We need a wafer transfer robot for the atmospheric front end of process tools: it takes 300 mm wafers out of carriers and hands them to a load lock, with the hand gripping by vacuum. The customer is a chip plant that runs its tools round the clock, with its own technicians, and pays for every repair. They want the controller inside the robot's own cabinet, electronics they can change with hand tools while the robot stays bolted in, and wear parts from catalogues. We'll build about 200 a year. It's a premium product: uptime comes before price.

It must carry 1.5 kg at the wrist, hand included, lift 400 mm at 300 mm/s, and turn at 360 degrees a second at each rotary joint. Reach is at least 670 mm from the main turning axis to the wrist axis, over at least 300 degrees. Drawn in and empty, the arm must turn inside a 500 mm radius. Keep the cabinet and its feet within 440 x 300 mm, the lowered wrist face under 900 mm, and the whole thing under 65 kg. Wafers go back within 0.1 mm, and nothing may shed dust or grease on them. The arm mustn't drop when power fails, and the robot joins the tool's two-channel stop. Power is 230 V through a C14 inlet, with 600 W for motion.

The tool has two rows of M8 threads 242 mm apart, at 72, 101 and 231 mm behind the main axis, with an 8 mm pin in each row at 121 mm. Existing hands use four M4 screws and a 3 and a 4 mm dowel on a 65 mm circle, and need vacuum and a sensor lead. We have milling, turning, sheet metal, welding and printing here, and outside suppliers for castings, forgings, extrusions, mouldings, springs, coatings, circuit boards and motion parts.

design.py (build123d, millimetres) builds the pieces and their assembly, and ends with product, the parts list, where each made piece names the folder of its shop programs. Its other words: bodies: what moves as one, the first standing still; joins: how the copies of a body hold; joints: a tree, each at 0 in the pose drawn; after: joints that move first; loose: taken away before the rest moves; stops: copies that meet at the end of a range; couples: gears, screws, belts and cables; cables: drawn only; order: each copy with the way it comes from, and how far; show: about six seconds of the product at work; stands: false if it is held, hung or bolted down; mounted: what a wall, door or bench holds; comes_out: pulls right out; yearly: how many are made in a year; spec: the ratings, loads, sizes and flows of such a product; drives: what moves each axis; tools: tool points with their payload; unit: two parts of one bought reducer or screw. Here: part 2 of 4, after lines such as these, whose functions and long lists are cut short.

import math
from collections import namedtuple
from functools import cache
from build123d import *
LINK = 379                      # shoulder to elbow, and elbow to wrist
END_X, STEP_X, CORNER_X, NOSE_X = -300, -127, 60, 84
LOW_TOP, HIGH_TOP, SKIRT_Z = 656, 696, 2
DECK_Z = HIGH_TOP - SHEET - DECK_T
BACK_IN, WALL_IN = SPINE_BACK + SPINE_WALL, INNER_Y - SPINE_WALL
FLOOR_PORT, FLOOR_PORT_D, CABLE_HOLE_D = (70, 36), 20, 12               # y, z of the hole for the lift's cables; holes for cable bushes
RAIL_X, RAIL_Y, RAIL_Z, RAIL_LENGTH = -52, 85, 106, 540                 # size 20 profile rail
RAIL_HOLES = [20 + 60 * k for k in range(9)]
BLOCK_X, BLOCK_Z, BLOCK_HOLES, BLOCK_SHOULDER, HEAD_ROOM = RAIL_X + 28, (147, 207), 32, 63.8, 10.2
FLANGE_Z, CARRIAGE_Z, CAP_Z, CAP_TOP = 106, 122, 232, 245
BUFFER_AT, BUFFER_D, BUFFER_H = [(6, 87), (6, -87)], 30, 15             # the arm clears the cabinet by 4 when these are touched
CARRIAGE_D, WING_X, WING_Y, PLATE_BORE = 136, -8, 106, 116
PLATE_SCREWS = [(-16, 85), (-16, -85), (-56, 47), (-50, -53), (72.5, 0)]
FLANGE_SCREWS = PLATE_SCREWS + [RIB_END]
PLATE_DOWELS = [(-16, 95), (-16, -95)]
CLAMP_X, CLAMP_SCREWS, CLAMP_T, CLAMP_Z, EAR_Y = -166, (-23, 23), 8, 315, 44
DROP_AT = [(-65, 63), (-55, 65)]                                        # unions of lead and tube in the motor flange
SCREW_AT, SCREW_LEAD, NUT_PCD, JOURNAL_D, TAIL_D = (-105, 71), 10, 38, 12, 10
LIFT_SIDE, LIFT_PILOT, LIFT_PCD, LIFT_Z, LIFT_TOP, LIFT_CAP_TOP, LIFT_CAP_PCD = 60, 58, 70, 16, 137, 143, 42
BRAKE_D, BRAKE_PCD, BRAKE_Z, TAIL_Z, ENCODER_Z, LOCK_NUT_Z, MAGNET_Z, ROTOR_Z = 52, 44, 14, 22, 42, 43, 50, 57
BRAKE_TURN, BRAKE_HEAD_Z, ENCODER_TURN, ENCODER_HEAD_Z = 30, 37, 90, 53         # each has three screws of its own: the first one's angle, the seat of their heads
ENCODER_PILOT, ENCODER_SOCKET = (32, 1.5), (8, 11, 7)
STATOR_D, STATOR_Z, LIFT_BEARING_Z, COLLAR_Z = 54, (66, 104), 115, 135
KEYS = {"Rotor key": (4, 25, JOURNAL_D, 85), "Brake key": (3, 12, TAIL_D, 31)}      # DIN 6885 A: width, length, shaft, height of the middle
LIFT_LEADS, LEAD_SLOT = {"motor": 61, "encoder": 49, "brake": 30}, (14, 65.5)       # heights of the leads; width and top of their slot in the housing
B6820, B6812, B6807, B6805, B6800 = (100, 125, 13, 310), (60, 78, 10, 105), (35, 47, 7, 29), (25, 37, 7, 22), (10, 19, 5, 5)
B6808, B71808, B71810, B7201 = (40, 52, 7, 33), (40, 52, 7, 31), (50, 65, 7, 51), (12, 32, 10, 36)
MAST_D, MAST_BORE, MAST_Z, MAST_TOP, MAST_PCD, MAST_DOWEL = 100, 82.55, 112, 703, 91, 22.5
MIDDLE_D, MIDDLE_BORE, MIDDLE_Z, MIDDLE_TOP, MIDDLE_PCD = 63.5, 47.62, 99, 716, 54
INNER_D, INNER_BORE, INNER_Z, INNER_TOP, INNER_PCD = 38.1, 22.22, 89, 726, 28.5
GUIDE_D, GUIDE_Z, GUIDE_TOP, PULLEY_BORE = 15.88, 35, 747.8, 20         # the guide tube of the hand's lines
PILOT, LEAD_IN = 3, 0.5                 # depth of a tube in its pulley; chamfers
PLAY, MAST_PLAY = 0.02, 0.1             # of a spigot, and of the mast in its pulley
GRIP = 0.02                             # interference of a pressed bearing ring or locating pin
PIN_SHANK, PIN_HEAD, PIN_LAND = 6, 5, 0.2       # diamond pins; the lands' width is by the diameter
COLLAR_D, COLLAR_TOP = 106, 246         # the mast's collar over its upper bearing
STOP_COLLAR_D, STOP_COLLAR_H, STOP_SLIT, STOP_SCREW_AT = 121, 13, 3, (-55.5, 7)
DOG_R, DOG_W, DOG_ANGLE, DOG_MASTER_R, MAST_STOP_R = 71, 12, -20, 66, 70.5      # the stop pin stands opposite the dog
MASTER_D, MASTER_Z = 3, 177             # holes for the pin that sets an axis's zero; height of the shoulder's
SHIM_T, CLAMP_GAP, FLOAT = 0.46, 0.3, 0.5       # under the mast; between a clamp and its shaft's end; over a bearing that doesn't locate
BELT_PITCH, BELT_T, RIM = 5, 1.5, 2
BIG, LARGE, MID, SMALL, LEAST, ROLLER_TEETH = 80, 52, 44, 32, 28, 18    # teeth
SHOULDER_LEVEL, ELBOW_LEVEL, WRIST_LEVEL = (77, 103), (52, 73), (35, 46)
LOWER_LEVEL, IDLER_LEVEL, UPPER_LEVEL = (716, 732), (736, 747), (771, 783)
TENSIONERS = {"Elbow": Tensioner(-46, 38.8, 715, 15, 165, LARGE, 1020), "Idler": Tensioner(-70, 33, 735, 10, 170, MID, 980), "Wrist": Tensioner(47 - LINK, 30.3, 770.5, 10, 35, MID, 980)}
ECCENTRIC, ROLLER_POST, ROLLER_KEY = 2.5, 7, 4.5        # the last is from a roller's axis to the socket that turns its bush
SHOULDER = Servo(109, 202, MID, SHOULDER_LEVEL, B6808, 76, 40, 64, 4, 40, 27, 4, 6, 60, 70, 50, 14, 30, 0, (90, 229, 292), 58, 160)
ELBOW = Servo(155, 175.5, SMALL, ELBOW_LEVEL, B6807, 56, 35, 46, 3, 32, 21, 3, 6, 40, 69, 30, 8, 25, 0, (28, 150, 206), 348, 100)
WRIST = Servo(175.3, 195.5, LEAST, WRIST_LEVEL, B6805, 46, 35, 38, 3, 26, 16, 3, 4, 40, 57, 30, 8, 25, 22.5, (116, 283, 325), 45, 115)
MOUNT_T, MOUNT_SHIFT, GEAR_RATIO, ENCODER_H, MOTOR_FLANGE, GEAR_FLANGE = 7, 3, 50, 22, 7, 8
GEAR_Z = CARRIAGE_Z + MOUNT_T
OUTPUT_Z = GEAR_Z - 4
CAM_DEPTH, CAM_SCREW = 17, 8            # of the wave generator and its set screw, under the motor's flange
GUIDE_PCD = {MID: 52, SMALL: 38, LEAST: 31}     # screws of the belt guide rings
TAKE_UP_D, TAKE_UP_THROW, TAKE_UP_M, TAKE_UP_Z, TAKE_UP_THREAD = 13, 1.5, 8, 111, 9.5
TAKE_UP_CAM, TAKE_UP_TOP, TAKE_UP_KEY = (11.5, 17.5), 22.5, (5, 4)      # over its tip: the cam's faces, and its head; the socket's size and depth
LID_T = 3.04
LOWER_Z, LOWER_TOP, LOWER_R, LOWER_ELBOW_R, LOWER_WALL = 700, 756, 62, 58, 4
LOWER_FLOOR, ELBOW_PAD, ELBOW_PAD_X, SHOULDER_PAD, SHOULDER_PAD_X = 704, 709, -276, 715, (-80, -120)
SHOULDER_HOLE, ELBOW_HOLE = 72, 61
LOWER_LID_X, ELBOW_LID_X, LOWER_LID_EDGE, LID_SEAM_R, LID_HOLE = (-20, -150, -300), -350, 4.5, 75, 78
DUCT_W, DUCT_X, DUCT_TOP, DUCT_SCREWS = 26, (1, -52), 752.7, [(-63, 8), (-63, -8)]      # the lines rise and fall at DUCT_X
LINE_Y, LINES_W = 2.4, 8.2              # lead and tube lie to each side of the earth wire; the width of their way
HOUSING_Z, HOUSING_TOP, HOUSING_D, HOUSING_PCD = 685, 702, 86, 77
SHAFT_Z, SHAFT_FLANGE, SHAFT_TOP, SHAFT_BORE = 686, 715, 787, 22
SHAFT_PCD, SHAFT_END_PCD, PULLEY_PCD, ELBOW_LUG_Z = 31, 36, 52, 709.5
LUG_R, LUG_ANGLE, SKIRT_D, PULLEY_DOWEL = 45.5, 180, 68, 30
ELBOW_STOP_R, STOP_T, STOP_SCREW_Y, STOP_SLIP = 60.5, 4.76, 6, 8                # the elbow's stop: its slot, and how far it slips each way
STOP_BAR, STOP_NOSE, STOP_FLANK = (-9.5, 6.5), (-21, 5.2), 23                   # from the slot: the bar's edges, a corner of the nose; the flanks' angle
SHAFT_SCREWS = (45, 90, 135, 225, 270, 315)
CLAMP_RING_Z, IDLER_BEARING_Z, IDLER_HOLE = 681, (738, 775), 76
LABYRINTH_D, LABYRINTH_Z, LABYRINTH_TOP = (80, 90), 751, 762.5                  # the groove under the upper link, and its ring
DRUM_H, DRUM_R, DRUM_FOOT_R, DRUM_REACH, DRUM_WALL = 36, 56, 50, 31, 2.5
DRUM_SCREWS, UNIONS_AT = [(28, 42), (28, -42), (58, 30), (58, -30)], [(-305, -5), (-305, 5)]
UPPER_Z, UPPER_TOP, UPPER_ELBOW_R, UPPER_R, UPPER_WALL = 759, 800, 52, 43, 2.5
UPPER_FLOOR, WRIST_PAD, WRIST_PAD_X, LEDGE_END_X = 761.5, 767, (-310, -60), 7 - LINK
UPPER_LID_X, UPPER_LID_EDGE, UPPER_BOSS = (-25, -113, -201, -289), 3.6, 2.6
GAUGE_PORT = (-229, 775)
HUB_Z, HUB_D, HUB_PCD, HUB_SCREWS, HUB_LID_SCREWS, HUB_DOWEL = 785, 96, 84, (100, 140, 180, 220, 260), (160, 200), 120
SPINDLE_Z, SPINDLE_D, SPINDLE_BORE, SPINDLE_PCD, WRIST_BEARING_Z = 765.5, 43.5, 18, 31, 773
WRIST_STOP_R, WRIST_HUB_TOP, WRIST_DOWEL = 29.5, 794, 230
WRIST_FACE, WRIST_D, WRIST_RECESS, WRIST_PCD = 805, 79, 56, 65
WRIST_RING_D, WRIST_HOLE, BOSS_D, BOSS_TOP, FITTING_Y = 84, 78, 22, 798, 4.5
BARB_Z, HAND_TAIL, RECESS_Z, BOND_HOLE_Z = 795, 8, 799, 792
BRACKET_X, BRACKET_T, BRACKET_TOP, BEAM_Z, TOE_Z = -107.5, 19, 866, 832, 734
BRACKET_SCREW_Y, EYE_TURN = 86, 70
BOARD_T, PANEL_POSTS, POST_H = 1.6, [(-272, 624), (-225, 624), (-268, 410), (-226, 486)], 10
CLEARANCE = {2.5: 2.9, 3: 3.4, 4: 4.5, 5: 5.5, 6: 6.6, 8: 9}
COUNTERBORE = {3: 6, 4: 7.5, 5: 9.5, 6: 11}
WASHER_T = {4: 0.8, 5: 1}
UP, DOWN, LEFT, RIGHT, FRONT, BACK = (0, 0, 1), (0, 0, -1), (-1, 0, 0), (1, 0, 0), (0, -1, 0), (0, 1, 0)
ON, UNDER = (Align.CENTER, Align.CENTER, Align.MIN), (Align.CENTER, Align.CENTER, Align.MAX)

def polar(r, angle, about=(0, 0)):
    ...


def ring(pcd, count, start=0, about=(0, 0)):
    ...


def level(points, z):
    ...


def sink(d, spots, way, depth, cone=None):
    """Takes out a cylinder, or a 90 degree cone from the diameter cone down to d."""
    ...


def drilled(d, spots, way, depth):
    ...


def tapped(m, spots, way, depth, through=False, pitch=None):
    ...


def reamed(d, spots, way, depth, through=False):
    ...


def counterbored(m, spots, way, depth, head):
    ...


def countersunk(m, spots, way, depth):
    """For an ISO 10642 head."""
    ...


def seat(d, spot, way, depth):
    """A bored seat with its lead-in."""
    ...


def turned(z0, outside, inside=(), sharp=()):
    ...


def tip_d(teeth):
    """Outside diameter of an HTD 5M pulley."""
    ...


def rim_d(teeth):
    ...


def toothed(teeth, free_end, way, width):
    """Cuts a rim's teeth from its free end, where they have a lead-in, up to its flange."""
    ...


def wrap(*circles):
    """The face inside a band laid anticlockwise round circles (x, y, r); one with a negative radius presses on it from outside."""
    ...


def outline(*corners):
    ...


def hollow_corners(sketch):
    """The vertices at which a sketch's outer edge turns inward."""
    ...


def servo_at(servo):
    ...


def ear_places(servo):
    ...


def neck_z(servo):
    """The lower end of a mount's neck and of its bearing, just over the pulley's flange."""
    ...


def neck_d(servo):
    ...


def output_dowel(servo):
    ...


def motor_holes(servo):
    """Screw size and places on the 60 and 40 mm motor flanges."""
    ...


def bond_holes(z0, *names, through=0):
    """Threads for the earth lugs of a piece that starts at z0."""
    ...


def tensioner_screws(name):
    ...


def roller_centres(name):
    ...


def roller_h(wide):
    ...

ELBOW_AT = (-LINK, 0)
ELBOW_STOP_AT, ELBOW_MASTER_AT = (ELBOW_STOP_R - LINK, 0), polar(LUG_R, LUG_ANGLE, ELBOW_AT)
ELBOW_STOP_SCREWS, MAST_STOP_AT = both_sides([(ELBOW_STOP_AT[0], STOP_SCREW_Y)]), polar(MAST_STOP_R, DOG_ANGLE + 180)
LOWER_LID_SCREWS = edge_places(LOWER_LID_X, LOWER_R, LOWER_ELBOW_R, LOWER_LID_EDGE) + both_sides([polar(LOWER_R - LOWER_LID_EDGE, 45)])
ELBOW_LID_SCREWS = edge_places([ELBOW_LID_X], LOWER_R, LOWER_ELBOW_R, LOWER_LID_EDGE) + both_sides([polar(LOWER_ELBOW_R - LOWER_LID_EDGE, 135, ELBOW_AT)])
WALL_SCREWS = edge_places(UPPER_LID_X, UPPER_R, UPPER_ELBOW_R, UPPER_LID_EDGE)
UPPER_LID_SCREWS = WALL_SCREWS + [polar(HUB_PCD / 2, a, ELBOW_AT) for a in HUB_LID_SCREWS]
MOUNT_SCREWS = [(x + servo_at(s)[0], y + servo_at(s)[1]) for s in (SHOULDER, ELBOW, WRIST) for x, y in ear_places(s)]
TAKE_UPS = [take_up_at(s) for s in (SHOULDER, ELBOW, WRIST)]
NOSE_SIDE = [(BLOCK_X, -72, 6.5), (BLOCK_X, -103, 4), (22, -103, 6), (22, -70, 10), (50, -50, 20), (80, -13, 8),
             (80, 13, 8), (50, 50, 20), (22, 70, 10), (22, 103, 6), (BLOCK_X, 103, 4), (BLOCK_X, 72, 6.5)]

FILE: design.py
def make_motor_flange():
    """Closes the carriage below, and carries the three geared motors. It is of steel, so that the belts under it leave their pulleys upright."""
    thick, rear, beside = CARRIAGE_Z - FLANGE_Z, BACK_IN + 2, SCREW_AT[1] - LIFT_SIDE / 2 - 2      # it passes beside the lift's housing
    with BuildPart() as flange:
        with BuildSketch():
            add(outline(*NOSE_SIDE, (-72, 72, 4), (-72, beside, 6.5), (-133, beside, 6.5), (-138, EAR_Y, 4), (rear, EAR_Y, 1), (rear, -57, 10), (-151, -99.5, 10),
                        (-100, -99.5, 6), (-92, -91.5, 8), (-77, -91.5, 2), (-77, -82, 8), (-67, -72, 8)))
            Circle(PLATE_BORE / 2, mode=Mode.SUBTRACT)
            for servo in (SHOULDER, ELBOW, WRIST):
                with Locations(servo_at(servo)):
                    Circle((neck_d(servo) + MOUNT_SHIFT) / 2, mode=Mode.SUBTRACT)
        extrude(amount=thick)
        tapped(5, level(MOUNT_SCREWS, thick), DOWN, 11)
        tapped(TAKE_UP_M, level(TAKE_UPS, thick), DOWN, thick, through=True)
        tapped(6, level(DROP_AT, thick), DOWN, thick, through=True)
        bond_holes(FLANGE_Z, "carriage in", "carriage out")
        reamed(4, level(PLATE_DOWELS, thick), DOWN, thick, through=True)
        counterbored(5, level(FLANGE_SCREWS, 0), UP, thick, 5.5)
        for u in CLAMP_SCREWS:      # the front one opens into the hole for the elbow's neck
            tapped(3, [(CLAMP_X + u, EAR_Y, thick / 2)], FRONT, 7.5, through=u > 0)
    return flange.part


def make_top_plate():
    """Closes the carriage above; its arm rests on the ball nut. The nut's holes are wide: its screws are tightened with the lift down, after a run from end to end.
    The hole for the ball screw passes over its end bearing."""
    thick, rear = CAP_TOP - CAP_Z, STEP_X + 3.5
    with BuildPart() as plate:
        with BuildSketch():
            add(outline(*NOSE_SIDE, (-72, 72, 8), (-92, 97, 12), (rear, 97, 8), (rear, 47, 8), (-72, 13, 10), (-72, -58, 10), (-55, -72, 10)))
            Circle(PLATE_BORE / 2, mode=Mode.SUBTRACT)
        extrude(amount=thick)
        drilled(B6800[1] + 1, level([SCREW_AT], thick), DOWN, thick)
        drilled(6.2, level(ring(NUT_PCD, 4, 45, SCREW_AT), thick), DOWN, thick)
        reamed(4, level(PLATE_DOWELS, thick), DOWN, thick, through=True)
        reamed(10, level([MAST_STOP_AT], thick), DOWN, thick, through=True)
        reamed(MASTER_D, level([polar(DOG_MASTER_R, DOG_ANGLE)], thick), DOWN, thick, through=True)
        counterbored(5, level(PLATE_SCREWS, thick), DOWN, thick, 5.5)
    return plate.part


def mount_plan(servo):
    with BuildSketch() as plan:
        Circle(servo.gear_d / 2)
        for x, y in ear_places(servo):
            add(wrap((0, 0, 6.2), (x, y, 6.2)))
        fillet(hollow_corners(plan), 2.5)
    return plan.sketch


def gear_mount(servo):
    """One bore centres the gear, and at the end of the neck a bearing . The slots point at the mast, and its eccentric shifts it along them."""
    z0, blank = neck_z(servo), servo.gear_d + 28
    with BuildPart() as mount:
        turned(z0, [(neck_d(servo), CARRIAGE_Z), (blank, GEAR_Z)], [(servo.support[1], z0 + servo.support[2] + FLOAT), (servo.out_d + 4 + PLAY, GEAR_Z)])
        with BuildSketch(Plane.XY.offset(CARRIAGE_Z - z0)):
            Circle(blank)
            add(mount_plan(servo), mode=Mode.SUBTRACT)
            with Locations(*ear_places(servo)):
                SlotCenterToCenter(MOUNT_SHIFT, CLEARANCE[5], rotation=servo.angle)
        extrude(amount=MOUNT_T, mode=Mode.SUBTRACT)
        beside_neck = servo.case_pcd > neck_d(servo)
        tapped(servo.case_m, level(ring(servo.case_pcd, 4, servo.turn), GEAR_Z - z0), DOWN, MOUNT_T + (not beside_neck), through=beside_neck)
    return mount.part


def make_shoulder_mount():
    return gear_mount(SHOULDER)


def make_elbow_mount():
    return gear_mount(ELBOW)


def make_wrist_mount():
    return gear_mount(WRIST)


def take_up_cam():
    return Pos(TAKE_UP_THROW, 0) * Circle(TAKE_UP_D / 2)


def make_belt_eccentric():
    """Stands in a thread in the motor flange, with thread locker; its cam bears on a mount's rim. A 5 mm key turns it from above, and it stays where it is left."""
    blank, (low, high), top, (across, deep) = TAKE_UP_D + 5, TAKE_UP_CAM, TAKE_UP_TOP, TAKE_UP_KEY
    cam = take_up_cam()
    with BuildPart() as eccentric:
        turned(0, [(TAKE_UP_M, TAKE_UP_THREAD), (6.3, low), (blank, high), (9.5, top)])
        with BuildSketch(Plane.XY.offset(low)):
            Circle(blank)
            add(cam, mode=Mode.SUBTRACT)
        extrude(amount=high - low, mode=Mode.SUBTRACT)
        drilled(across + 0.1, [(0, 0, top)], DOWN, deep + 1)
        hexagon(across, top - deep, deep, Mode.SUBTRACT)
    return eccentric.part


def motor_pulley(servo):
    """Its hollow hub carries the support bearing and reaches up to the gear's output flange. Its spigot centres it there, and a diamond pin keys it and backs the screws' grip."""
    (z0, top), (bore, _, wide, _) = servo.level, servo.support
    room = servo.out_pcd + servo.out_m + 4 - (servo is WRIST)
    with BuildPart() as pulley:
        turned(z0, [(rim_d(servo.teeth), top + RIM), (bore + 3, neck_z(servo)), (bore + GRIP / 2, neck_z(servo) + wide), (min(servo.out_d, bore - 0.2), OUTPUT_Z), (10 - PLAY, OUTPUT_Z + 2)],
               [(room, OUTPUT_Z - 10), (0, OUTPUT_Z + 2)])
        toothed(servo.teeth, 0, UP, top - z0)
        drilled(CLEARANCE[servo.out_m], level(ring(servo.out_pcd, servo.out_n), OUTPUT_Z - z0), DOWN, 10)
        reamed(servo.out_m, level([output_dowel(servo)], OUTPUT_Z - z0), DOWN, 10, through=True)
        tapped(3, level(ring(GUIDE_PCD[servo.teeth], 3), 0), UP, 7)
    return pulley.part


def make_shoulder_motor_pulley():
    return motor_pulley(SHOULDER)


def make_elbow_motor_pulley():
    return motor_pulley(ELBOW)


def make_wrist_motor_pulley():
    return motor_pulley(WRIST)


def belt_guide(teeth):
    with BuildPart() as guide:
        with BuildSketch():
            Circle(rim_d(teeth) / 2)
            Circle(GUIDE_PCD[teeth] / 2 - 6, mode=Mode.SUBTRACT)
        extrude(amount=LID_T)
        countersunk(3, level(ring(GUIDE_PCD[teeth], 3), 0), UP, LID_T)
    return guide.part


def make_large_belt_guide():
    return belt_guide(MID)


def make_small_belt_guide():
    return belt_guide(SMALL)


def make_wrist_belt_guide():
    return belt_guide(LEAST)


# ======================================================================== Tubes and their pulleys

def make_mast():
    """The journal is relieved between its two seats. The upper bearing goes on warm; the lower one's inner ring is backed from below while the mast enters it."""
    length = MAST_TOP - MAST_Z
    with BuildPart() as mast:
        turned(MAST_Z, [(MAST_D + GRIP, CARRIAGE_Z + B6820[2]), (MAST_D - 0.2, CAP_Z - B6820[2]), (MAST_D + GRIP, CAP_Z), (COLLAR_D, COLLAR_TOP), (MAST_D, MAST_TOP)],
               [(MAST_BORE, MAST_TOP)], sharp=[MAST_BORE])
        tapped(4, level(ring(MAST_PCD, 8), 0), UP, 11)
        tapped(4, level(ring(MAST_PCD, 8), length), DOWN, 10)
        reamed(4, level([polar(MAST_PCD / 2, MAST_DOWEL)], length), DOWN, 7)
        reamed(MASTER_D, [(MAST_D / 2, 0, MASTER_Z - MAST_Z)], LEFT, 5)
    return mast.part


def stop_collar_plan():
    with BuildSketch() as plan:
        Circle(STOP_COLLAR_D / 2)
        add(outline((0, -DOG_W / 2), (DOG_R, -DOG_W / 2, 1), (DOG_R, DOG_W / 2, 1), (0, DOG_W / 2)))
        fillet(hollow_corners(plan), 5)
    return plan.sketch


def make_stop_collar():
    """Its dog meets the shoulder's stop pin. With 5 N m on its screw it slips on the mast at about 200 N m, and takes an overrun at full speed and reach, 43 J, in 12 degrees.
    A pin through dog and top plate sets it again, with the axis at its zero."""
    (x, y), middle = STOP_SCREW_AT, STOP_COLLAR_H / 2
    with BuildPart() as collar:
        extrude(stop_collar_plan(), STOP_COLLAR_H)
        sink(MAST_D + PLAY, [(0, 0, 0)], UP, STOP_COLLAR_H)
        sink(MAST_D + PLAY, [(0, 0, 0)], UP, 0, cone=MAST_D + PLAY + 2 * LEAD_IN)
        Box(STOP_COLLAR_D, STOP_SLIT, STOP_COLLAR_H, align=(Align.MAX, Align.CENTER, Align.MIN), mode=Mode.SUBTRACT)
        sink(COUNTERBORE[5], [(x, y, middle)], BACK, STOP_COLLAR_D / 2)
        drilled(CLEARANCE[5], [(x, y, middle)], FRONT, y - STOP_SLIT / 2)
        tapped(5, [(x, -STOP_SLIT / 2, middle)], FRONT, 10)
        reamed(MASTER_D, [(DOG_MASTER_R, 0, STOP_COLLAR_H)], DOWN, STOP_COLLAR_H, through=True)
    return collar.part


def drive_tube(d, bore, z0, top, bearing, pcd, count):
    journal = bearing[2] + PILOT
    with BuildPart() as tube:
        turned(z0, [(bearing[0], z0 + journal), (d, top - journal), (bearing[0], top)], [(bore, top)], sharp=[bore])
        tapped(3, level(ring(pcd, count), 0), UP, 8)
        tapped(3, level(ring(pcd, count), top - z0), DOWN, 8)
    return tube.part


def make_middle_tube():
    return drive_tube(MIDDLE_D, MIDDLE_BORE, MIDDLE_Z, MIDDLE_TOP, B6812, MIDDLE_PCD, 8)


def make_inner_tube():
    return drive_tube(INNER_D, INNER_BORE, INNER_Z, INNER_TOP, B6807, INNER_PCD, 4)


def make_guide_tube():
    """Hangs from the cable duct, and keeps the hand's lines off the turning inner tube."""
    with BuildPart() as tube:
        with BuildSketch():
            Circle(GUIDE_D / 2)
            Circle(CABLE_HOLE_D / 2, mode=Mode.SUBTRACT)
        extrude(amount=GUIDE_TOP - GUIDE_Z)
    return tube.part


def make_mast_pulley():
    """Preloads the mast bearings, and holds the middle tube's lower bearing."""
    z0, top = SHOULDER_LEVEL
    with BuildPart() as pulley:
        turned(z0, [(rim_d(BIG), top + RIM), (MAST_D + 7, CARRIAGE_Z)],
               [(72, MAST_Z - B6812[2]), (B6812[1] - GRIP, MAST_Z - SHIM_T), (MAST_D + MAST_PLAY, CARRIAGE_Z)])
        toothed(BIG, 0, UP, top - z0)
        counterbored(4, level(ring(MAST_PCD, 8), 0), UP, MAST_Z - SHIM_T - z0, MAST_Z - 11 - z0)
    return pulley.part


def make_mast_shim():
    """Its thickness is picked at assembly: it sets the preload of the mast bearings."""
    with BuildPart() as shim:
        with BuildSketch():
            Circle(MAST_D / 2 - 0.5)
            Circle(MAST_BORE / 2, mode=Mode.SUBTRACT)
            with Locations(*ring(MAST_PCD, 8)):
                Circle(CLEARANCE[4] / 2, mode=Mode.SUBTRACT)
        extrude(amount=SHIM_T)
    return shim.part


def make_middle_foot_pulley():
    z0, top = ELBOW_LEVEL
    with BuildPart() as pulley:
        turned(z0, [(rim_d(MID), top + RIM), (64, MIDDLE_Z + PILOT)],
               [(42, MIDDLE_Z - B6807[2]), (B6807[1] - GRIP, MIDDLE_Z), (B6812[0] + PLAY, MIDDLE_Z + PILOT)])
        toothed(MID, 0, UP, top - z0)
        counterbored(3, level(ring(MIDDLE_PCD, 8), 0), UP, MIDDLE_Z - z0, MIDDLE_Z - 10 - z0)
    return pulley.part


def make_inner_foot_pulley():
    z0, top = WRIST_LEVEL
    with BuildPart() as pulley:
        turned(z0, [(rim_d(LEAST), top + RIM), (38.5, INNER_Z + PILOT)], [(PULLEY_BORE, INNER_Z), (B6807[0] + PLAY, INNER_Z + PILOT)])
        toothed(LEAST, 0, UP, top - z0)
        counterbored(3, level(ring(INNER_PCD, 4), 0), UP, INNER_Z - z0, INNER_Z - 10 - z0)
    return pulley.part


def make_middle_head_pulley():
    z0, (low, top) = MIDDLE_TOP - PILOT, LOWER_LEVEL
    face = top + 1.7
    with BuildPart() as pulley:
        turned(z0, [(64, low), (rim_d(LARGE), face)], [(B6812[0] + PLAY, MIDDLE_TOP), (B6807[1] - GRIP, MIDDLE_TOP + B6807[2] + FLOAT), (42, face)])
        toothed(LARGE, low - z0, UP, top - low)
        counterbored(3, level(ring(MIDDLE_PCD, 8), face - z0), DOWN, face - MIDDLE_TOP, face - MIDDLE_TOP - 10)
    return pulley.part


def make_inner_head_pulley():
    z0, (low, top) = INNER_TOP - PILOT, IDLER_LEVEL
    with BuildPart() as pulley:
        turned(z0, [(38.5, low - 1.5), (rim_d(MID), top)], [(B6807[0] + PLAY, INNER_TOP), (PULLEY_BORE, top)])
        toothed(MID, top - z0, DOWN, top - low)
        counterbored(3, level(ring(INNER_PCD, 4), top - z0), DOWN, top - INNER_TOP, top - INNER_TOP - 10)
    return pulley.part


# ======================================================================== Arm

def link_plan(r_near, r_far, inset=0):
    return wrap((0, 0, r_near - inset), (-LINK, 0, r_far - inset))


def link_room(r_near, r_far, wall, screws, boss):
    """The pocket of a link, with a boss for each screw of its lid."""
    with BuildSketch() as room:
        add(link_plan(r_near, r_far, wall))
        with Locations(*screws):
            Circle(boss, mode=Mode.SUBTRACT)
        fillet([v for v in room.vertices() if any(math.dist((v.X, v.Y), s) < boss + 0.01 for s in screws)], 8.5)
    return room.sketch


def between(room, x0, x1):
    """The part of a pocket that lies between two steps of its floor."""
    with BuildSketch() as part:
        add(room)
        with Locations(((x0 + x1) / 2, 0)):
            Rectangle(x1 - x0, 200, mode=Mode.INTERSECT)
        fillet([v for v in part.vertices() if min(abs(v.X - x0), abs(v.X - x1)) < 0.01], 8.5)
    return part.sketch


def posts(places, r, z, top):
    with Locations(*level(places, z)):
        Cylinder(r, top - z, align=ON)


def make_lower_link():
    high, z = LOWER_TOP - LID_T - LOWER_Z, lambda height: height - LOWER_Z
    room = link_room(LOWER_R, LOWER_ELBOW_R, LOWER_WALL, LOWER_LID_SCREWS + ELBOW_LID_SCREWS, 3.5)
    with BuildPart() as link:
        extrude(link_plan(LOWER_R, LOWER_ELBOW_R), high)
        for plan, floor in ((room, SHOULDER_PAD), (between(room, -2 * LINK, SHOULDER_PAD_X[0]), ELBOW_PAD), (between(room, ELBOW_PAD_X, SHOULDER_PAD_X[1]), LOWER_FLOOR)):
            with BuildSketch(Plane.XY.offset(z(floor))):
                add(plan)
            extrude(amount=high, mode=Mode.SUBTRACT)
        posts(tensioner_screws("Idler"), ROLLER_POST, z(SHOULDER_PAD), z(TENSIONERS["Idler"].z))
        for name in ("Elbow", "Idler"):
            tapped(4, level(tensioner_screws(name), z(TENSIONERS[name].z)), DOWN, 8)
        tapped(3, level(LOWER_LID_SCREWS + ELBOW_LID_SCREWS, high), DOWN, 7)
        # shoulder end
        sink(SHOULDER_HOLE, [(0, 0, 0)], UP, z(SHOULDER_PAD))
        seat(MAST_D, (0, 0, 0), UP, z(MAST_TOP))
        seat(B6812[1] - GRIP / 2, (0, 0, z(MAST_TOP)), UP, B6812[2] + FLOAT)
        counterbored(4, level(ring(MAST_PCD, 8), z(SHOULDER_PAD)), DOWN, SHOULDER_PAD - MAST_TOP, 4.5)
        reamed(4, level([polar(MAST_PCD / 2, MAST_DOWEL)], z(MAST_TOP)), UP, 6)
        tapped(3, level(DUCT_SCREWS, z(SHOULDER_PAD)), DOWN, 7.5)
        # elbow end
        sink(ELBOW_HOLE, level([ELBOW_AT], 0), UP, z(ELBOW_PAD))
        seat(HOUSING_D, (-LINK, 0, 0), UP, z(HOUSING_TOP))
        tapped(4, level(ring(HOUSING_PCD, 6, 0, ELBOW_AT), z(HOUSING_TOP)), UP, ELBOW_PAD - HOUSING_TOP, through=True)
        tapped(4, level(ELBOW_STOP_SCREWS, 0), UP, z(ELBOW_PAD), through=True)
        bond_holes(LOWER_Z, "lower link out", through=z(ELBOW_PAD))
        reamed(MASTER_D, level([ELBOW_MASTER_AT], 0), UP, z(ELBOW_PAD), through=True)
        tapped(3, [(x - LINK, y, 0) for x, y in DRUM_SCREWS], UP, z(ELBOW_PAD), through=True)
        tapped(6, level(UNIONS_AT, 0), UP, z(ELBOW_PAD), through=True)
    return link.part


def make_lower_lid():
    """With the arm unfolded it lifts off, and lays bare the rollers of both belts. Its seam is."""
    with BuildPart() as lid:
        with BuildSketch():
            add(link_plan(LOWER_R, LOWER_ELBOW_R))
            with Locations(ELBOW_AT):
                Circle(LID_SEAM_R + 0.2, mode=Mode.SUBTRACT)
        extrude(amount=LID_T)
        countersunk(3, level(LOWER_LID_SCREWS, LID_T), DOWN, LID_T)
    return lid.part


def make_elbow_lid():
    """Stays under the upper link, and carries the elbow's labyrinth ring.."""
    with BuildPart() as lid:
        with BuildSketch():
            add(link_plan(LOWER_R, LOWER_ELBOW_R))
            with Locations(ELBOW_AT):
                Circle(LID_SEAM_R - 0.2, mode=Mode.INTERSECT)
                Circle(LID_HOLE / 2, mode=Mode.SUBTRACT)
        extrude(amount=LID_T)
        countersunk(3, level(ELBOW_LID_SCREWS, LID_T), DOWN, LID_T)
    return lid.part


def make_elbow_ring():
    """A tray for the dust that falls past the idler."""
    top = LABYRINTH_TOP - 0.5
    with BuildPart() as seal:
        turned(LABYRINTH_Z, [(LID_HOLE + 0.6, LOWER_TOP - LID_T - 0.2), (LID_HOLE - 0.2, LOWER_TOP), (LABYRINTH_D[1] - 1, top)], [(rim_d(MID) + 1, UPPER_Z - 0.5), (LABYRINTH_D[0] + 1, top)])
    return seal.part


def make_cable_duct():
    """Stands on the lower link's floor, and leads the hand's lines from the guide tube over the turning pulleys.."""
    (rise, fall), z = DUCT_X, lambda height: height - SHOULDER_PAD
    with BuildPart() as duct:
        with BuildSketch(Plane.XZ):
            add(outline((11, z(GUIDE_TOP)), (11, z(DUCT_TOP)), (fall - 5, z(DUCT_TOP), 8), (fall - 5, 4, 1), (fall - 16, 4), (fall - 16, 0), (fall + 6.5, 0), (fall + 6.5, z(GUIDE_TOP), 2)))
        extrude(amount=DUCT_W / 2, both=True)
        with Locations((0, 0, z(GUIDE_TOP))):       # spigot, glued into the guide tube
            Cylinder(CABLE_HOLE_D / 2 - 0.1, 12, align=UNDER)
        with BuildSketch(Plane.XZ):
            floor = z(DUCT_TOP) - 3.5
            add(outline((rise + 1.8, 0), (rise + 1.8, 50), (fall - 20, 50), (fall - 20, -1), (fall + 1.8, -1), (fall + 1.8, floor, 8), (rise - 1.8, floor, 8), (rise - 1.8, 0)))
        extrude(amount=LINES_W / 2, both=True, mode=Mode.SUBTRACT)
        drilled(CLEARANCE[3], level(DUCT_SCREWS, 4), DOWN, 4)
    return duct.part

def make_upper_link():
    """The lid is screwed to both walls, and closes the channel into a box against twisting."""
    high, z = UPPER_TOP - LID_T - UPPER_Z, lambda height: height - UPPER_Z
    room, roller = link_room(UPPER_R, UPPER_ELBOW_R, UPPER_WALL, WALL_SCREWS, UPPER_BOSS), TENSIONERS["Wrist"]
    plain = between(link_plan(UPPER_R, UPPER_ELBOW_R, UPPER_WALL), LEDGE_END_X, LINK)
    with BuildPart() as link:
        extrude(link_plan(UPPER_R, UPPER_ELBOW_R), high)
        belt_way = wrap((*ELBOW_AT, IDLER_HOLE / 2 + 0.5), *[(roller.x, s * roller.y, 18) for s in (-1, 1)])
        for plans, floor in (([room], HUB_Z), ([between(room, LEDGE_END_X, LINK), belt_way], WRIST_PAD), ([between(room, *WRIST_PAD_X)], UPPER_FLOOR)):
            with BuildSketch(Plane.XY.offset(z(floor))):
                add(plans)
            extrude(amount=high, mode=Mode.SUBTRACT)
        with BuildSketch(Plane.XY.offset(z(UPPER_LEVEL[0]))):   # the belt passes under the lid's bosses
            add(plain)
        extrude(amount=UPPER_LEVEL[1] - UPPER_LEVEL[0], mode=Mode.SUBTRACT)
        with BuildSketch(Plane.XY.offset(z(UPPER_FLOOR))):      # the cables pass under the spindle
            add(wrap((3, 0, 5), (WRIST_PAD_X[1] - 6, 0, 5)))
        extrude(amount=high, mode=Mode.SUBTRACT)
        with BuildSketch():                                     # labyrinth groove
            with Locations(ELBOW_AT):
                Circle(LABYRINTH_D[1] / 2)
                Circle(LABYRINTH_D[0] / 2, mode=Mode.SUBTRACT)
        extrude(amount=z(LABYRINTH_TOP), mode=Mode.SUBTRACT)
        posts(tensioner_screws("Wrist"), ROLLER_POST, z(WRIST_PAD), z(roller.z))
        tapped(4, level(tensioner_screws("Wrist"), z(roller.z)), DOWN, 7)
        tapped(2.5, level(WALL_SCREWS, high), DOWN, 6.5)
        bond_holes(UPPER_Z, "upper link in", "upper link out")
        sink(IDLER_HOLE, level([ELBOW_AT], 0), UP, z(WRIST_PAD))
        tapped(4, level([polar(HUB_PCD / 2, a, ELBOW_AT) for a in HUB_SCREWS], z(HUB_Z)), DOWN, 10)
        reamed(3, level([polar(HUB_PCD / 2, a, ELBOW_AT) for a in (HUB_DOWEL, -HUB_DOWEL)], z(HUB_Z)), DOWN, 6)
        reamed(4, [(0, -WRIST_STOP_R, 0)], UP, z(WRIST_PAD), through=True)      # stop pin
        reamed(MASTER_D, [(WRIST_STOP_R, 0, 0)], UP, z(WRIST_PAD), through=True)
        seat(SPINDLE_D, (0, 0, z(WRIST_PAD)), DOWN, WRIST_PAD - SPINDLE_Z)
        countersunk(3, level(ring(SPINDLE_PCD, 4, 45), 0), UP, z(SPINDLE_Z))
        drilled(5, [(GAUGE_PORT[0], -UPPER_ELBOW_R + 3, z(GAUGE_PORT[1]))], BACK, 5)        # port for the belt gauge
    return link.part


def make_upper_lid():
    with BuildPart() as lid:
        extrude(link_plan(UPPER_R, UPPER_ELBOW_R), LID_T)
        sink(WRIST_HOLE, [(0, 0, 0)], UP, LID_T)
        countersunk(2.5, level(UPPER_LID_SCREWS, LID_T), DOWN, LID_T)
    return lid.part


def make_elbow_housing():
    """The outer rings stand proud of its face, so that its screws clamp them against the link.."""
    flange, top = HOUSING_TOP - 6, HOUSING_TOP - CLAMP_GAP
    with BuildPart() as housing:
        turned(HOUSING_Z, [(69.5, flange), (HOUSING_D - PLAY, top)], [(60, HOUSING_TOP - 2 * B71810[2]), (B71810[1] - GRIP / 2, top)])
        drilled(CLEARANCE[4], level(ring(HOUSING_PCD, 6), top - HOUSING_Z), DOWN, top - flange)
    return housing.part


def make_elbow_shaft():
    """The idler's lower bearing slides down it to a short press seat.."""
    z = lambda height: height - SHAFT_Z
    with BuildPart() as shaft:
        turned(SHAFT_Z, [(B71810[0], HOUSING_TOP), (54, HOUSING_TOP + 2), (59, SHAFT_FLANGE), (B6808[0] + GRIP / 2, IDLER_BEARING_Z[0] + B6808[2]), (B6808[0] - PLAY / 2, SHAFT_TOP)],
               [(SHAFT_BORE, SHAFT_TOP)])
        tapped(3, level(ring(SHAFT_END_PCD, 6), 0), UP, 7)
        tapped(3, level(ring(PULLEY_PCD, 6), z(SHAFT_FLANGE)), DOWN, 7)
        reamed(3, level(ring(PULLEY_PCD, 2, PULLEY_DOWEL), z(SHAFT_FLANGE)), DOWN, 6)
        tapped(4, level([polar(SHAFT_PCD / 2, a) for a in SHAFT_SCREWS], z(SHAFT_TOP)), DOWN, 9)
        reamed(3, level([polar(SHAFT_PCD / 2, 180)], z(SHAFT_TOP)), DOWN, 6)
    return shaft.part


def make_elbow_clamp_ring():
    """Preloads the elbow bearings."""
    top = HOUSING_TOP - 2 * B71810[2]
    with BuildPart() as clamp:
        turned(CLAMP_RING_Z, [(54.5, top)], [(CABLE_HOLE_D, SHAFT_Z - CLAMP_GAP), (B71810[0] + PLAY, top)])
        countersunk(3, level(ring(SHAFT_END_PCD, 6), 0), UP, SHAFT_Z - CLAMP_GAP - CLAMP_RING_Z)
    return clamp.part


def lug_plan():
    with BuildSketch() as plan:
        Circle(SKIRT_D / 2)
        add(wrap((*polar(LUG_R, LUG_ANGLE), 3.5), (*polar(LUG_R - 16, LUG_ANGLE), 6)))
        fillet(hollow_corners(plan), 3.5)
    return plan.sketch


def make_elbow_pulley():
    """The lug on its skirt meets the elbow's stop."""
    z0, (low, top), blank, skirt = ELBOW_LUG_Z, LOWER_LEVEL, 2 * LUG_R + 9, SHAFT_FLANGE - 0.5
    with BuildPart() as pulley:
        turned(z0, [(blank, skirt), (rim_d(LARGE), top), (SPINDLE_D, IDLER_BEARING_Z[0])], [(59.5, SHAFT_FLANGE), (B6808[0] + 2 * PLAY, IDLER_BEARING_Z[0])])
        with BuildSketch():
            Circle(blank)
            add(lug_plan(), mode=Mode.SUBTRACT)
        extrude(amount=skirt - z0, mode=Mode.SUBTRACT)
        toothed(LARGE, top - z0, DOWN, top - low)
        counterbored(3, level(ring(PULLEY_PCD, 6), top - z0), DOWN, top - SHAFT_FLANGE, top - SHAFT_FLANGE - 10)
        reamed(3, level(ring(PULLEY_PCD, 2, PULLEY_DOWEL), top - z0), DOWN, top - SHAFT_FLANGE, through=True)
        reamed(MASTER_D, level([polar(LUG_R, LUG_ANGLE)], 0), UP, skirt - z0, through=True)
    return pulley.part


def make_elbow_stop():
    """The lug meets the flanks of its nose. With 1.5 N m on its screws it slips along its slot at about 1.2 kN, and takes an overrun at full speed, 7.5 J, in 6 mm.."""
    (inner, outer), (tip, half) = STOP_BAR, STOP_NOSE
    end, root = STOP_SCREW_Y + STOP_SLIP + 7, half + (inner - tip) * math.tan(math.radians(STOP_FLANK))
    with BuildPart() as stop:
        with BuildSketch():
            side = [(outer, end, 2), (inner, end, 2), (inner, root, 2), (tip, half, 1)]
            add(outline(*side, *[(x, -y, r) for x, y, r in side[::-1]]))
            SlotCenterToCenter(2 * (STOP_SCREW_Y + STOP_SLIP), CLEARANCE[4], rotation=90, mode=Mode.SUBTRACT)
        extrude(amount=STOP_T)
    return stop.part


def make_elbow_idler():
    """Two rims on one sleeve pass the wrist's motion through the elbow.."""
    z0, top = IDLER_LEVEL[0], UPPER_LEVEL[1]
    with BuildPart() as idler:
        turned(z0, [(rim_d(MID), top)], [(B6808[1] - GRIP, IDLER_BEARING_Z[0] + B6808[2]), (48, IDLER_BEARING_Z[1]), (B6808[1], top)])
        toothed(MID, 0, UP, IDLER_LEVEL[1] - z0)
        toothed(MID, top - z0, DOWN, top - UPPER_LEVEL[0])
    return idler.part


def make_idler_spacer():
    """Stands between the inner rings of the idler's bearings: the push that seats them passes through it, and not through their balls.."""
    with BuildPart() as spacer:
        turned(IDLER_BEARING_Z[0] + B6808[2], [(SPINDLE_D, IDLER_BEARING_Z[1])], [(B6808[0] + 0.2, IDLER_BEARING_Z[1])])
    return spacer.part


def make_elbow_hub():
    """Joins the elbow shaft to the upper link."""
    z0, top = IDLER_BEARING_Z[1] + B6808[2] + CLAMP_GAP, UPPER_TOP - LID_T
    with BuildPart() as hub:
        turned(z0, [(SPINDLE_D, HUB_Z), (HUB_D, top)], [(B6808[0] + 2 * PLAY, SHAFT_TOP), (SHAFT_BORE - 2, top)])
        with Locations((0, 0, top - z0)):
            Box(HUB_D, LINES_W + 1, 6, align=(Align.MIN, Align.CENTER, Align.MAX), mode=Mode.SUBTRACT)
        counterbored(4, level([polar(SHAFT_PCD / 2, a) for a in SHAFT_SCREWS], top - z0), DOWN, top - SHAFT_TOP, 4.5)
        counterbored(4, level([polar(HUB_PCD / 2, a) for a in HUB_SCREWS], top - z0), DOWN, top - HUB_Z, 4.5)
        tapped(2.5, level([polar(HUB_PCD / 2, a) for a in HUB_LID_SCREWS], top - z0), DOWN, 6.5)
        reamed(3, level([polar(SHAFT_PCD / 2, 180)], top - z0), DOWN, top - SHAFT_TOP, through=True)
        reamed(3, level([polar(HUB_PCD / 2, a) for a in (HUB_DOWEL, -HUB_DOWEL)], top - z0), DOWN, top - HUB_Z, through=True)
    return hub.part


def make_elbow_drum():
    """Covers the elbow bearings and the coil of the hand's lines. Its top is at z = 0."""
    def oval(r, z):
        return Pos(0, 0, z) * wrap((DRUM_REACH, 0, r), (0, 0, r))
    with BuildPart() as drum:
        loft([oval(DRUM_FOOT_R, -DRUM_H), oval(DRUM_R, 0)], ruled=True)
        fillet(drum.edges().group_by(Axis.Z)[0], 2)
        loft([oval(DRUM_FOOT_R - DRUM_WALL + 0.4, DRUM_WALL - DRUM_H), oval(DRUM_R - DRUM_WALL, 0)], ruled=True, mode=Mode.SUBTRACT)
        with Locations(*level(DRUM_SCREWS, 0)):
            Cylinder(5, DRUM_H - 1, align=UNDER)
        counterbored(3, level(DRUM_SCREWS, -DRUM_H), UP, DRUM_H, DRUM_H - 4)
    return drum.part


def make_wrist_spindle():
    top = WRIST_BEARING_Z + 2 * B71808[2] - CLAMP_GAP
    with BuildPart() as spindle:
        turned(SPINDLE_Z, [(SPINDLE_D - PLAY, WRIST_BEARING_Z), (B71808[0], top)], [(SPINDLE_BORE, top)])
        tapped(3, level(ring(SPINDLE_PCD, 4, 45), 0), UP, 7)
        tapped(3, level(ring(SPINDLE_PCD, 4), top - SPINDLE_Z), DOWN, 7)
    return spindle.part


def make_wrist_cap():
    """Preloads the wrist bearings. Its boss holds two fittings, and stands still: the hand's tube and lead, and the flange's earth wire, take the wrist's turn in slack coils."""
    face = WRIST_BEARING_Z + 2 * B71808[2]
    z0 = face - 2
    with BuildPart() as cap:
        turned(z0, [(SPINDLE_BORE - PLAY, face), (SPINDLE_D, face + 4), (BOSS_D, BOSS_TOP)], [(15, BOSS_TOP - 5), (0, BOSS_TOP)])
        countersunk(3, level(ring(SPINDLE_PCD, 4), face + 4 - z0), DOWN, 4)
        tapped(5, [(0, s * FITTING_Y, BOSS_TOP - z0) for s in (1, -1)], DOWN, 5, through=True)
        drilled(1.8, [(BOSS_D / 2, 0, BOND_HOLE_Z - z0)], LEFT, 4)       # for the earth wire
    return cap.part


def make_wrist_hub():
    (z0, top), face = UPPER_LEVEL, WRIST_HUB_TOP - CLAMP_GAP
    with BuildPart() as hub:
        turned(z0, [(rim_d(MID), face)], [(48, WRIST_BEARING_Z), (B71808[1] - GRIP / 2, face)])
        toothed(MID, 0, UP, top - z0)
        tapped(3, level(ring(WRIST_PCD, 4, 22.5), face - z0), DOWN, 7)
        reamed(3, level([polar(WRIST_PCD / 2, WRIST_DOWEL)], face - z0), DOWN, 6)
        reamed(4, [(0, WRIST_STOP_R, 0)], UP, 6.5)
        reamed(MASTER_D, [(WRIST_STOP_R, 0, 0)], UP, 5)
    return hub.part


def make_wrist_flange():
    """The face for the hand: four M4, and two dowel holes of different sizes. Its spigot clamps the bearings' outer rings, and its lip closes a labyrinth over the cap."""
    z0 = WRIST_BEARING_Z + 2 * B71808[2]
    top, thick = WRIST_FACE - z0, WRIST_FACE - WRIST_HUB_TOP
    with BuildPart() as flange:
        turned(z0, [(B71808[1] - 2 * PLAY, WRIST_HUB_TOP), (rim_d(MID), WRIST_FACE - 3), (WRIST_D, WRIST_FACE)],
               [(47, z0 + 1), (SPINDLE_D + 0.8, z0 + 4.5), (SPINDLE_D - 4.5, RECESS_Z), (WRIST_RECESS, WRIST_FACE)])
        counterbored(3, level(ring(WRIST_PCD, 4, 22.5), top), DOWN, thick, 5)
        tapped(4, level(ring(WRIST_PCD, 4, -12.5), top), DOWN, thick, through=True)
        for d, spot in zip((3, 4), ring(WRIST_PCD, 2, 140)):
            reamed(d, level([spot], top), DOWN, thick, through=True)
        reamed(3, level([polar(WRIST_PCD / 2, WRIST_DOWEL)], top - thick), UP, 5)       # dowel to the hub
        bond_holes(z0, "wrist")
    return flange.part


def make_wrist_ring():
    """The dark labyrinth ring under the wrist flange; its barb snaps under the lid."""
    with BuildPart() as seal:
        turned(BARB_Z, [(WRIST_HOLE + 0.6, UPPER_TOP - LID_T - 0.2), (WRIST_HOLE - 0.2, UPPER_TOP), (WRIST_RING_D, UPPER_TOP + 1.5)], [(rim_d(MID) + 1, UPPER_TOP + 1.5)])
    return seal.part


def make_lifting_bracket():
    """Straddles the folded arm for transport. Its x is the product's y, its y the height over the deck."""
    toe, beam, top = TOE_Z - HIGH_TOP, BEAM_Z - HIGH_TOP, BRACKET_TOP - HIGH_TOP
    with BuildPart() as bracket:
        with BuildSketch():
            leg = [(50, beam, 8), (LOWER_R + 1, UPPER_Z - HIGH_TOP, 20), (LOWER_R + 1, 0), (94, 0), (94, toe, 2), (75.5, toe, 5), (68, top, 2)]
            add(outline(*leg, *[(-c[0], *c[1:]) for c in leg[::-1]]))
        extrude(amount=BRACKET_T)
        drilled(CLEARANCE[6], [(s * BRACKET_SCREW_Y, 0, BRACKET_T / 2) for s in (1, -1)], BACK, toe)
        tapped(10, [(0, top, BRACKET_T / 2)], FRONT, 20)
    return bracket.part


# ======================================================================== Bought pieces

def stack(*steps, z=0):
    """Cylinders (diameter, up to z) on top of each other."""
    for d, top in steps:
        with Locations((0, 0, z)):
            Cylinder(d / 2, top - z, align=ON)
        z = top


def hexagon(across, z, high, mode=Mode.ADD):
    with BuildSketch(Plane.XY.offset(z)) as flats:
        RegularPolygon(across / 2, 6, major_radius=False)
    extrude(flats.sketch, high, mode=mode)


def flatted(d, z, high):
    """A shaft's end with a flat 1 deep."""
    with BuildSketch(Plane.XY.offset(z)) as end:
        Circle(d / 2)
        with Locations((-1, 0)):
            Rectangle(d, 2 * d, mode=Mode.INTERSECT)
    extrude(end.sketch, high)


def spun(*section):
    with BuildSketch(Plane.XZ) as half:
        Polygon(*section, align=None)
    revolve(half.sketch, Axis.Z)


@cache
def make_standard(name):
    """Screws, pins, washers, nuts and clinch parts, to their standards."""
    kind, *_, size = name.split()
    d, length, head = (*map(float, size.lstrip("M").split("x")), 0, 0)[:3]
    with BuildPart() as part:
        shank = [(0, -length), (0.39 * d, -length), (d / 2, 0.11 * d - length)]
        if kind == "ISO4762":
            r = {3: 5.5, 4: 7, 5: 8.5, 6: 10}[d] / 2
            spun(*shank, (d / 2, 0), (r, 0), (r, 0.9 * d), (0.9 * r, d), (0, d))
            hexagon({3: 2.5, 4: 3, 5: 4, 6: 5}[d], 0.45 * d, d, Mode.SUBTRACT)
        elif kind == "ISO7380":
            spun(*shank, (d / 2, 0), (0.95 * d, 0), (0.95 * d, 0.08 * d), (0.86 * d, 0.22 * d), (0.42 * d, 0.55 * d), (0, 0.55 * d))
            hexagon({3: 2, 4: 2.5}[d], 0.2 * d, d, Mode.SUBTRACT)
        elif kind == "ISO10642":
            spun(*shank, (d / 2, -0.62 * d), (1.12 * d, 0), (0, 0))
            hexagon({2.5: 1.5, 3: 2, 4: 2.5}[d], -0.44 * d, d, Mode.SUBTRACT)
        elif kind == "ISO2338":
            spun((0, 0), (0.4 * d, 0), (d / 2, 0.1 * d), (d / 2, length - 0.1 * d), (0.4 * d, length), (0, length))
        elif kind == "diamond":     # a p6 shank to press into an H7 hole, and a head that bears on two lands and is relieved along x
            r, fat, top, land = (d - PLAY) / 2, (d + GRIP) / 2, length + head, PIN_LAND * d / 2
            spun((0, 0), (0.4 * d, 0), (fat, 0.1 * d), (fat, length), (r, length), (r, top - 0.1 * d), (0.4 * d, top), (0, top))
            with BuildSketch(Plane.XY.offset(length)):
                Circle(d)
                side = [(land, -r), (land + r * math.tan(math.radians(25)), 0), (land, r)]
                Polygon(*side, *[(-x, -y) for x, y in side], align=None, mode=Mode.SUBTRACT)
            extrude(amount=head, mode=Mode.SUBTRACT)
        elif kind == "ISO4026":
            spun((0, -length), (0.34 * d, -length), (d / 2, 0.16 * d - length), (d / 2, 0), (0, 0))
            hexagon(d / 2, -0.4 * d, d, Mode.SUBTRACT)
        elif kind == "CLINCH":
            spun((1.5, -0.9), (2.1, -0.9), (2.1, 0), (3.15, 0), (3.15, 1.5), (1.5, 1.5))
        elif kind == "STANDOFF":
            spun((1.5, 0), (2.1, 0), (2.1, length), (1.5, length))
        elif kind == "STUD":
            spun((0, 0), (d / 2, 0), (d / 2, length - 0.11 * d), (0.39 * d, length), (0, length))
        elif kind == "ISO7089":
            stack((d + 5, WASHER_T[d]))
            sink(d + 0.3, [(0, 0, 0)], UP, WASHER_T[d])
        elif kind == "ISO4032":
            hexagon(5.5, 0, 0.8 * d)
            sink(d, [(0, 0, 0)], UP, 0.8 * d)
    return part.part


@cache
def make_bearing_ring(bearing, outer):
    """The outer ring includes balls and cage."""
    bore, outside, wide, _ = bearing
    a, b, c = bore / 2, bore / 2 + 0.16 * (outside - bore), outside / 2
    with BuildPart() as race:
        if outer:
            spun((b + 0.25, 0), (c - 0.4, 0), (c, 0.4), (c, wide - 0.4), (c - 0.4, wide), (b + 0.25, wide))
        else:
            spun((a, 0.4), (a + 0.4, 0), (b, 0), (b, wide), (a + 0.4, wide), (a, wide - 0.4))
    return race.part


def rail_section(more):
    half = [(10, 0), (10, 7), (8, 9), (8, 10.5), (10, 12.5), (10, 15.5 + more)]
    return outline(*[(x + more, y) for x, y in half], *[(-x - more, y) for x, y in half[::-1]])


def make_rail():
    with BuildPart() as rail:
        extrude(rail_section(0), RAIL_LENGTH)
        sink(CLEARANCE[5], [(0, 15.5, z) for z in RAIL_HOLES], FRONT, 15.5)
        sink(9.5, [(0, 15.5, z) for z in RAIL_HOLES], FRONT, 8.5)
    return rail.part


def make_rail_block():
    with BuildPart() as block:
        with BuildSketch():
            with Locations((0, 17)):
                Rectangle(42, 22)
            add(rail_section(0.03), mode=Mode.SUBTRACT)
        extrude(amount=25, both=True)
        sink(5, [(s * BLOCK_HOLES / 2, 28, 0) for s in (1, -1)], FRONT, 7)
    return block.part


def key_shape(name):
    """A parallel key as it lies in the ball screw's end, on its +x side."""
    wide, long, shaft, z = KEYS[name]
    with BuildSketch(Plane.YZ.offset(shaft / 2 - 0.6 * wide)) as slot:
        with Locations((0, z)):
            SlotOverall(long, wide, rotation=90)
    return slot.sketch


def make_key(name):
    with BuildPart() as key:
        extrude(key_shape(name), KEYS[name][0])
    return key.part


def keyed_bore(name, z, high):
    wide, _, shaft, _ = KEYS[name]
    sink(shaft + PLAY, [(0, 0, z)], UP, high)
    with Locations((0, 0, z)):
        Box(shaft / 2 + 0.45 * wide, wide + PLAY, high, align=(Align.MIN, Align.CENTER, Align.MIN), mode=Mode.SUBTRACT)


def make_lift_motor():
    """The stator of the frameless motor, with its end turns."""
    with BuildPart() as stator:
        stack((STATOR_D - 4, STATOR_Z[0]), (STATOR_D, STATOR_Z[1]), (STATOR_D - 4, STATOR_Z[1] + 5), z=STATOR_Z[0] - 7)
        sink(28, [(0, 0, 0)], UP, LIFT_TOP)
    return stator.part


def make_lift_rotor():
    with BuildPart() as rotor:
        stack((18, STATOR_Z[0] - 1), (27, STATOR_Z[1] + 1), (18, LIFT_BEARING_Z), z=ROTOR_Z)
        keyed_bore("Rotor key", ROTOR_Z, LIFT_BEARING_Z - ROTOR_Z)
    return rotor.part


def make_lift_brake():
    """Magnet, springs, armature and friction plate, round the disc. Its steel body is screwed into a seat in the base, and centres and carries the encoder."""
    with BuildPart() as brake:
        stack((BRAKE_D, ENCODER_Z), z=BRAKE_Z)
        sink(17, [(0, 0, BRAKE_Z)], UP, ENCODER_Z - BRAKE_Z)
        sink(37, [(0, 0, KEYS["Brake key"][3] - 2.6)], UP, 5.2)
        sink(ENCODER_PILOT[0] + PLAY, [(0, 0, ENCODER_Z)], DOWN, ENCODER_PILOT[1] + FLOAT)
        for d, z in ((CLEARANCE[3], BRAKE_Z), (COUNTERBORE[3], BRAKE_HEAD_Z)):
            sink(d, level(ring(BRAKE_PCD, 3, BRAKE_TURN), ENCODER_Z), DOWN, ENCODER_Z - z)
        sink(3, level(ring(BRAKE_PCD, 3, ENCODER_TURN), ENCODER_Z), DOWN, 7)
    return brake.part


def make_brake_disc():
    """Its hub slides on the key."""
    z = KEYS["Brake key"][3]
    with BuildPart() as disc:
        stack((16, z - 2.5), (36, z + 2.5), (16, z + 8), z=z - 8)
        keyed_bore("Brake key", z - 8, 16)
    return disc.part


def make_lift_encoder():
    """A metal case with a pilot; its keyed socket stands in the housing's slot."""
    (pilot, deep), (long, wide, high) = ENCODER_PILOT, ENCODER_SOCKET
    with BuildPart() as encoder:
        stack((pilot, ENCODER_Z), (BRAKE_D, ROTOR_Z), z=ENCODER_Z - deep)
        sink(27, [(0, 0, ROTOR_Z)], DOWN, ROTOR_Z - ENCODER_Z + deep)
        for d, z in ((CLEARANCE[3], ENCODER_Z), (COUNTERBORE[3], ENCODER_HEAD_Z)):
            sink(d, level(ring(BRAKE_PCD, 3, ENCODER_TURN), ROTOR_Z), DOWN, ROTOR_Z - z)
        with Locations((-BRAKE_D / 2, 0, LIFT_LEADS["encoder"])):
            Box(long, wide, high)
            with Locations((-long / 2, 0, 0)):
                Box(long - 1, wide - 2, high - 2.5, mode=Mode.SUBTRACT)
    return encoder.part


def make_bush(bore, outside, high):
    with BuildPart() as bush:
        stack((outside, high))
        sink(bore, [(0, 0, 0)], UP, high)
        chamfer(bush.edges().filter_by(GeomType.CIRCLE), 0.2)
    return bush.part


def make_lock_nut():
    with BuildPart() as nut:
        add(make_bush(JOURNAL_D, 22, MAGNET_Z - LOCK_NUT_Z))
        with PolarLocations(11, 4):     # slots for the hook spanner
            Box(4, 3, MAGNET_Z - LOCK_NUT_Z, align=ON, mode=Mode.SUBTRACT)
    return nut.part


def make_ball_screw():
    """With its ends machined: tail for the brake, M12 x 1, journal for rotor and bearings; above, a journal for the end bearing."""
    with BuildPart() as screw:
        stack((TAIL_D, ENCODER_Z), (JOURNAL_D, COLLAR_Z), (16, DECK_Z - 1), (12.5, DECK_Z), (B6800[0] + GRIP / 2, DECK_Z + B6800[2]), z=TAIL_Z)
        chamfer([edge for end in (0, -1) for edge in screw.edges().group_by(Axis.Z)[end]], LEAD_IN)
        for name, (wide, *_) in KEYS.items():
            extrude(key_shape(name), wide, mode=Mode.SUBTRACT)
    return screw.part


def make_ball_nut():
    with BuildPart() as nut:
        stack((28, -10), (48, 0), z=-47)
        sink(16.1, [(0, 0, 0)], DOWN, 47)
        sink(5, level(ring(NUT_PCD, 4, 45), 0), DOWN, 10)
    return nut.part


def make_buffer(high):
    with BuildPart() as buffer:
        stack((6, 0), (BUFFER_D, high), z=-10)
        fillet(buffer.edges().group_by(Axis.Z)[-1], 2)
    return buffer.part


def make_limit_sensor():
    with BuildPart() as sensor:
        with Locations((0, -7, 0)):
            Box(12, 26, 5, align=ON)
        Box(12, 8, 8, align=ON)
        sink(CLEARANCE[3], [(0, -8, 0), (0, -15, 0)], UP, 5)
    return sensor.part


def make_gear_case(servo):
    """Circular spline and cross-roller bearing, with a spigot below and the flange for the motor above."""
    with BuildPart() as case:
        stack((servo.out_d + 4, 0), (servo.gear_d, servo.gear_h - 8), z=-3)
        with BuildSketch(Plane.XY.offset(servo.gear_h - 8)):
            RectangleRounded(servo.side, servo.side, 6)
        extrude(amount=8)
        sink(servo.out_d + 0.1, [(0, 0, -3)], UP, servo.gear_h - 1)
        sink(servo.pilot + PLAY, [(0, 0, servo.gear_h)], DOWN, 4)
        sink(CLEARANCE[servo.case_m], level(ring(servo.case_pcd, 4), 0), UP, GEAR_FLANGE)
        sink(COUNTERBORE[servo.case_m], level(ring(servo.case_pcd, 4), GEAR_FLANGE), UP, servo.gear_h)
        sink(4, [(0, 0, servo.gear_h - CAM_SCREW)], RIGHT, servo.side)      # way for the set screw's key
        sink(motor_holes(servo)[0], level(motor_holes(servo)[1], servo.gear_h), DOWN, 8)
    return case.part


def make_flexspline(servo):
    """The flexible cup with its output flange."""
    high = motor_z(servo) - CAM_DEPTH + 6 - OUTPUT_Z
    with BuildPart() as cup:
        Cylinder(servo.out_d / 2, high, align=ON)
        sink(servo.out_d - 1.5, [(0, 0, high)], DOWN, high - 12)
        sink(10, [(0, 0, 0)], UP, 3)
        sink(servo.out_m, level(ring(servo.out_pcd, servo.out_n), 0), UP, 9)
        sink(servo.out_m, level([output_dowel(servo)], 0), UP, 6)
    return cup.part


def make_wave_generator(servo):
    with BuildPart() as cam:
        stack((servo.out_d - 1.7, 6), (servo.shaft + 6, 11.8))
        sink(servo.shaft + PLAY, [(0, 0, 0)], UP, 11.8)
        sink(3, [(servo.shaft / 2 + 3, 0, CAM_DEPTH - CAM_SCREW)], LEFT, 4)
    return cam.part


def make_motor(servo):
    """Stator, with the absolute encoder under its round cap."""
    body = servo.length - ENCODER_H
    m, holes = motor_holes(servo)
    with BuildPart() as motor:
        with BuildSketch():
            RectangleRounded(servo.side, servo.side, 6)
        extrude(amount=body)
        with Locations(*[(1.12 * x, 1.12 * y, MOTOR_FLANGE) for x, y in holes]):
            Cylinder(m + 4, body, align=ON, mode=Mode.SUBTRACT)
        stack((servo.side - 10, servo.length), z=body)
        stack((servo.pilot, 0), z=-3)
        sink(CLEARANCE[m], level(holes, 0), UP, MOTOR_FLANGE)
        sink(servo.side / 2 + 0.1, [(0, 0, -3)], UP, body + 1)
    return motor.part


def make_rotor(servo):
    with BuildPart() as rotor:
        stack((servo.side / 2, servo.length - ENCODER_H - 2.1), z=-3)
        flatted(servo.shaft, -servo.shaft_l, servo.shaft_l - 3)
    return rotor.part


def make_belt(wide, *circles):
    """A plain band on the tips of the pulleys; its teeth are left off."""
    with BuildPart() as belt:
        with BuildSketch():
            add(wrap(*[(x, y, r + BELT_T) for x, y, r in circles]))
            add(wrap(*circles), mode=Mode.SUBTRACT)
        extrude(amount=wide)
    return belt.part


def make_motor_belt(servo, teeth):
    return make_belt(servo.level[1] - servo.level[0] - 1, (0, 0, tip_d(teeth) / 2), (*servo_at(servo), tip_d(servo.teeth) / 2))


def make_arm_belt(name):
    r, (far, near) = tip_d(TENSIONERS[name].teeth) / 2, [(x, y, tip_d(ROLLER_TEETH) / 2) for x, y in roller_centres(name)]
    return make_belt(TENSIONERS[name].wide, (0, 0, r), far, (*ELBOW_AT, r), near)


def make_roller(wide):
    """A toothed pulley on an eccentric bush, which a 3 mm key, from above, turns round its screw. Its teeth are left off."""
    with BuildPart() as roller:
        stack((12, 1), (tip_d(ROLLER_TEETH), wide + 2), (12, wide + 2.3), (16, roller_h(wide)))
        with BuildSketch(Plane.XY.offset(roller_h(wide))):
            with Locations((ROLLER_KEY, 0)):
                RegularPolygon(1.5, 6, major_radius=False, rotation=30)
        extrude(amount=-2.3, mode=Mode.SUBTRACT)
        sink(4.1, [(-ECCENTRIC, 0, 0)], UP, roller_h(wide))
    return roller.part


def make_eyebolt():
    with BuildPart() as eyebolt:
        spun((0, -17), (4, -17), (5, -16), (5, 0), (9, 0), (9, 3), (5.5, 8), (4, 13), (0, 13))
        with Locations((0, 0, 31.5)):
            Torus(17, 4.2, rotation=(90, 0, 0))
    return eyebolt.part


def make_light_pipe():
    with BuildPart() as pipe:
        stack((3.05, 0), (4, 0.8), z=1.5 - POST_H)
    return pipe.part


def make_blind_standoff():
    with BuildPart() as post:
        stack((4.2, POST_H))
        sink(3, [(0, 0, POST_H)], DOWN, 6)
    return post.part
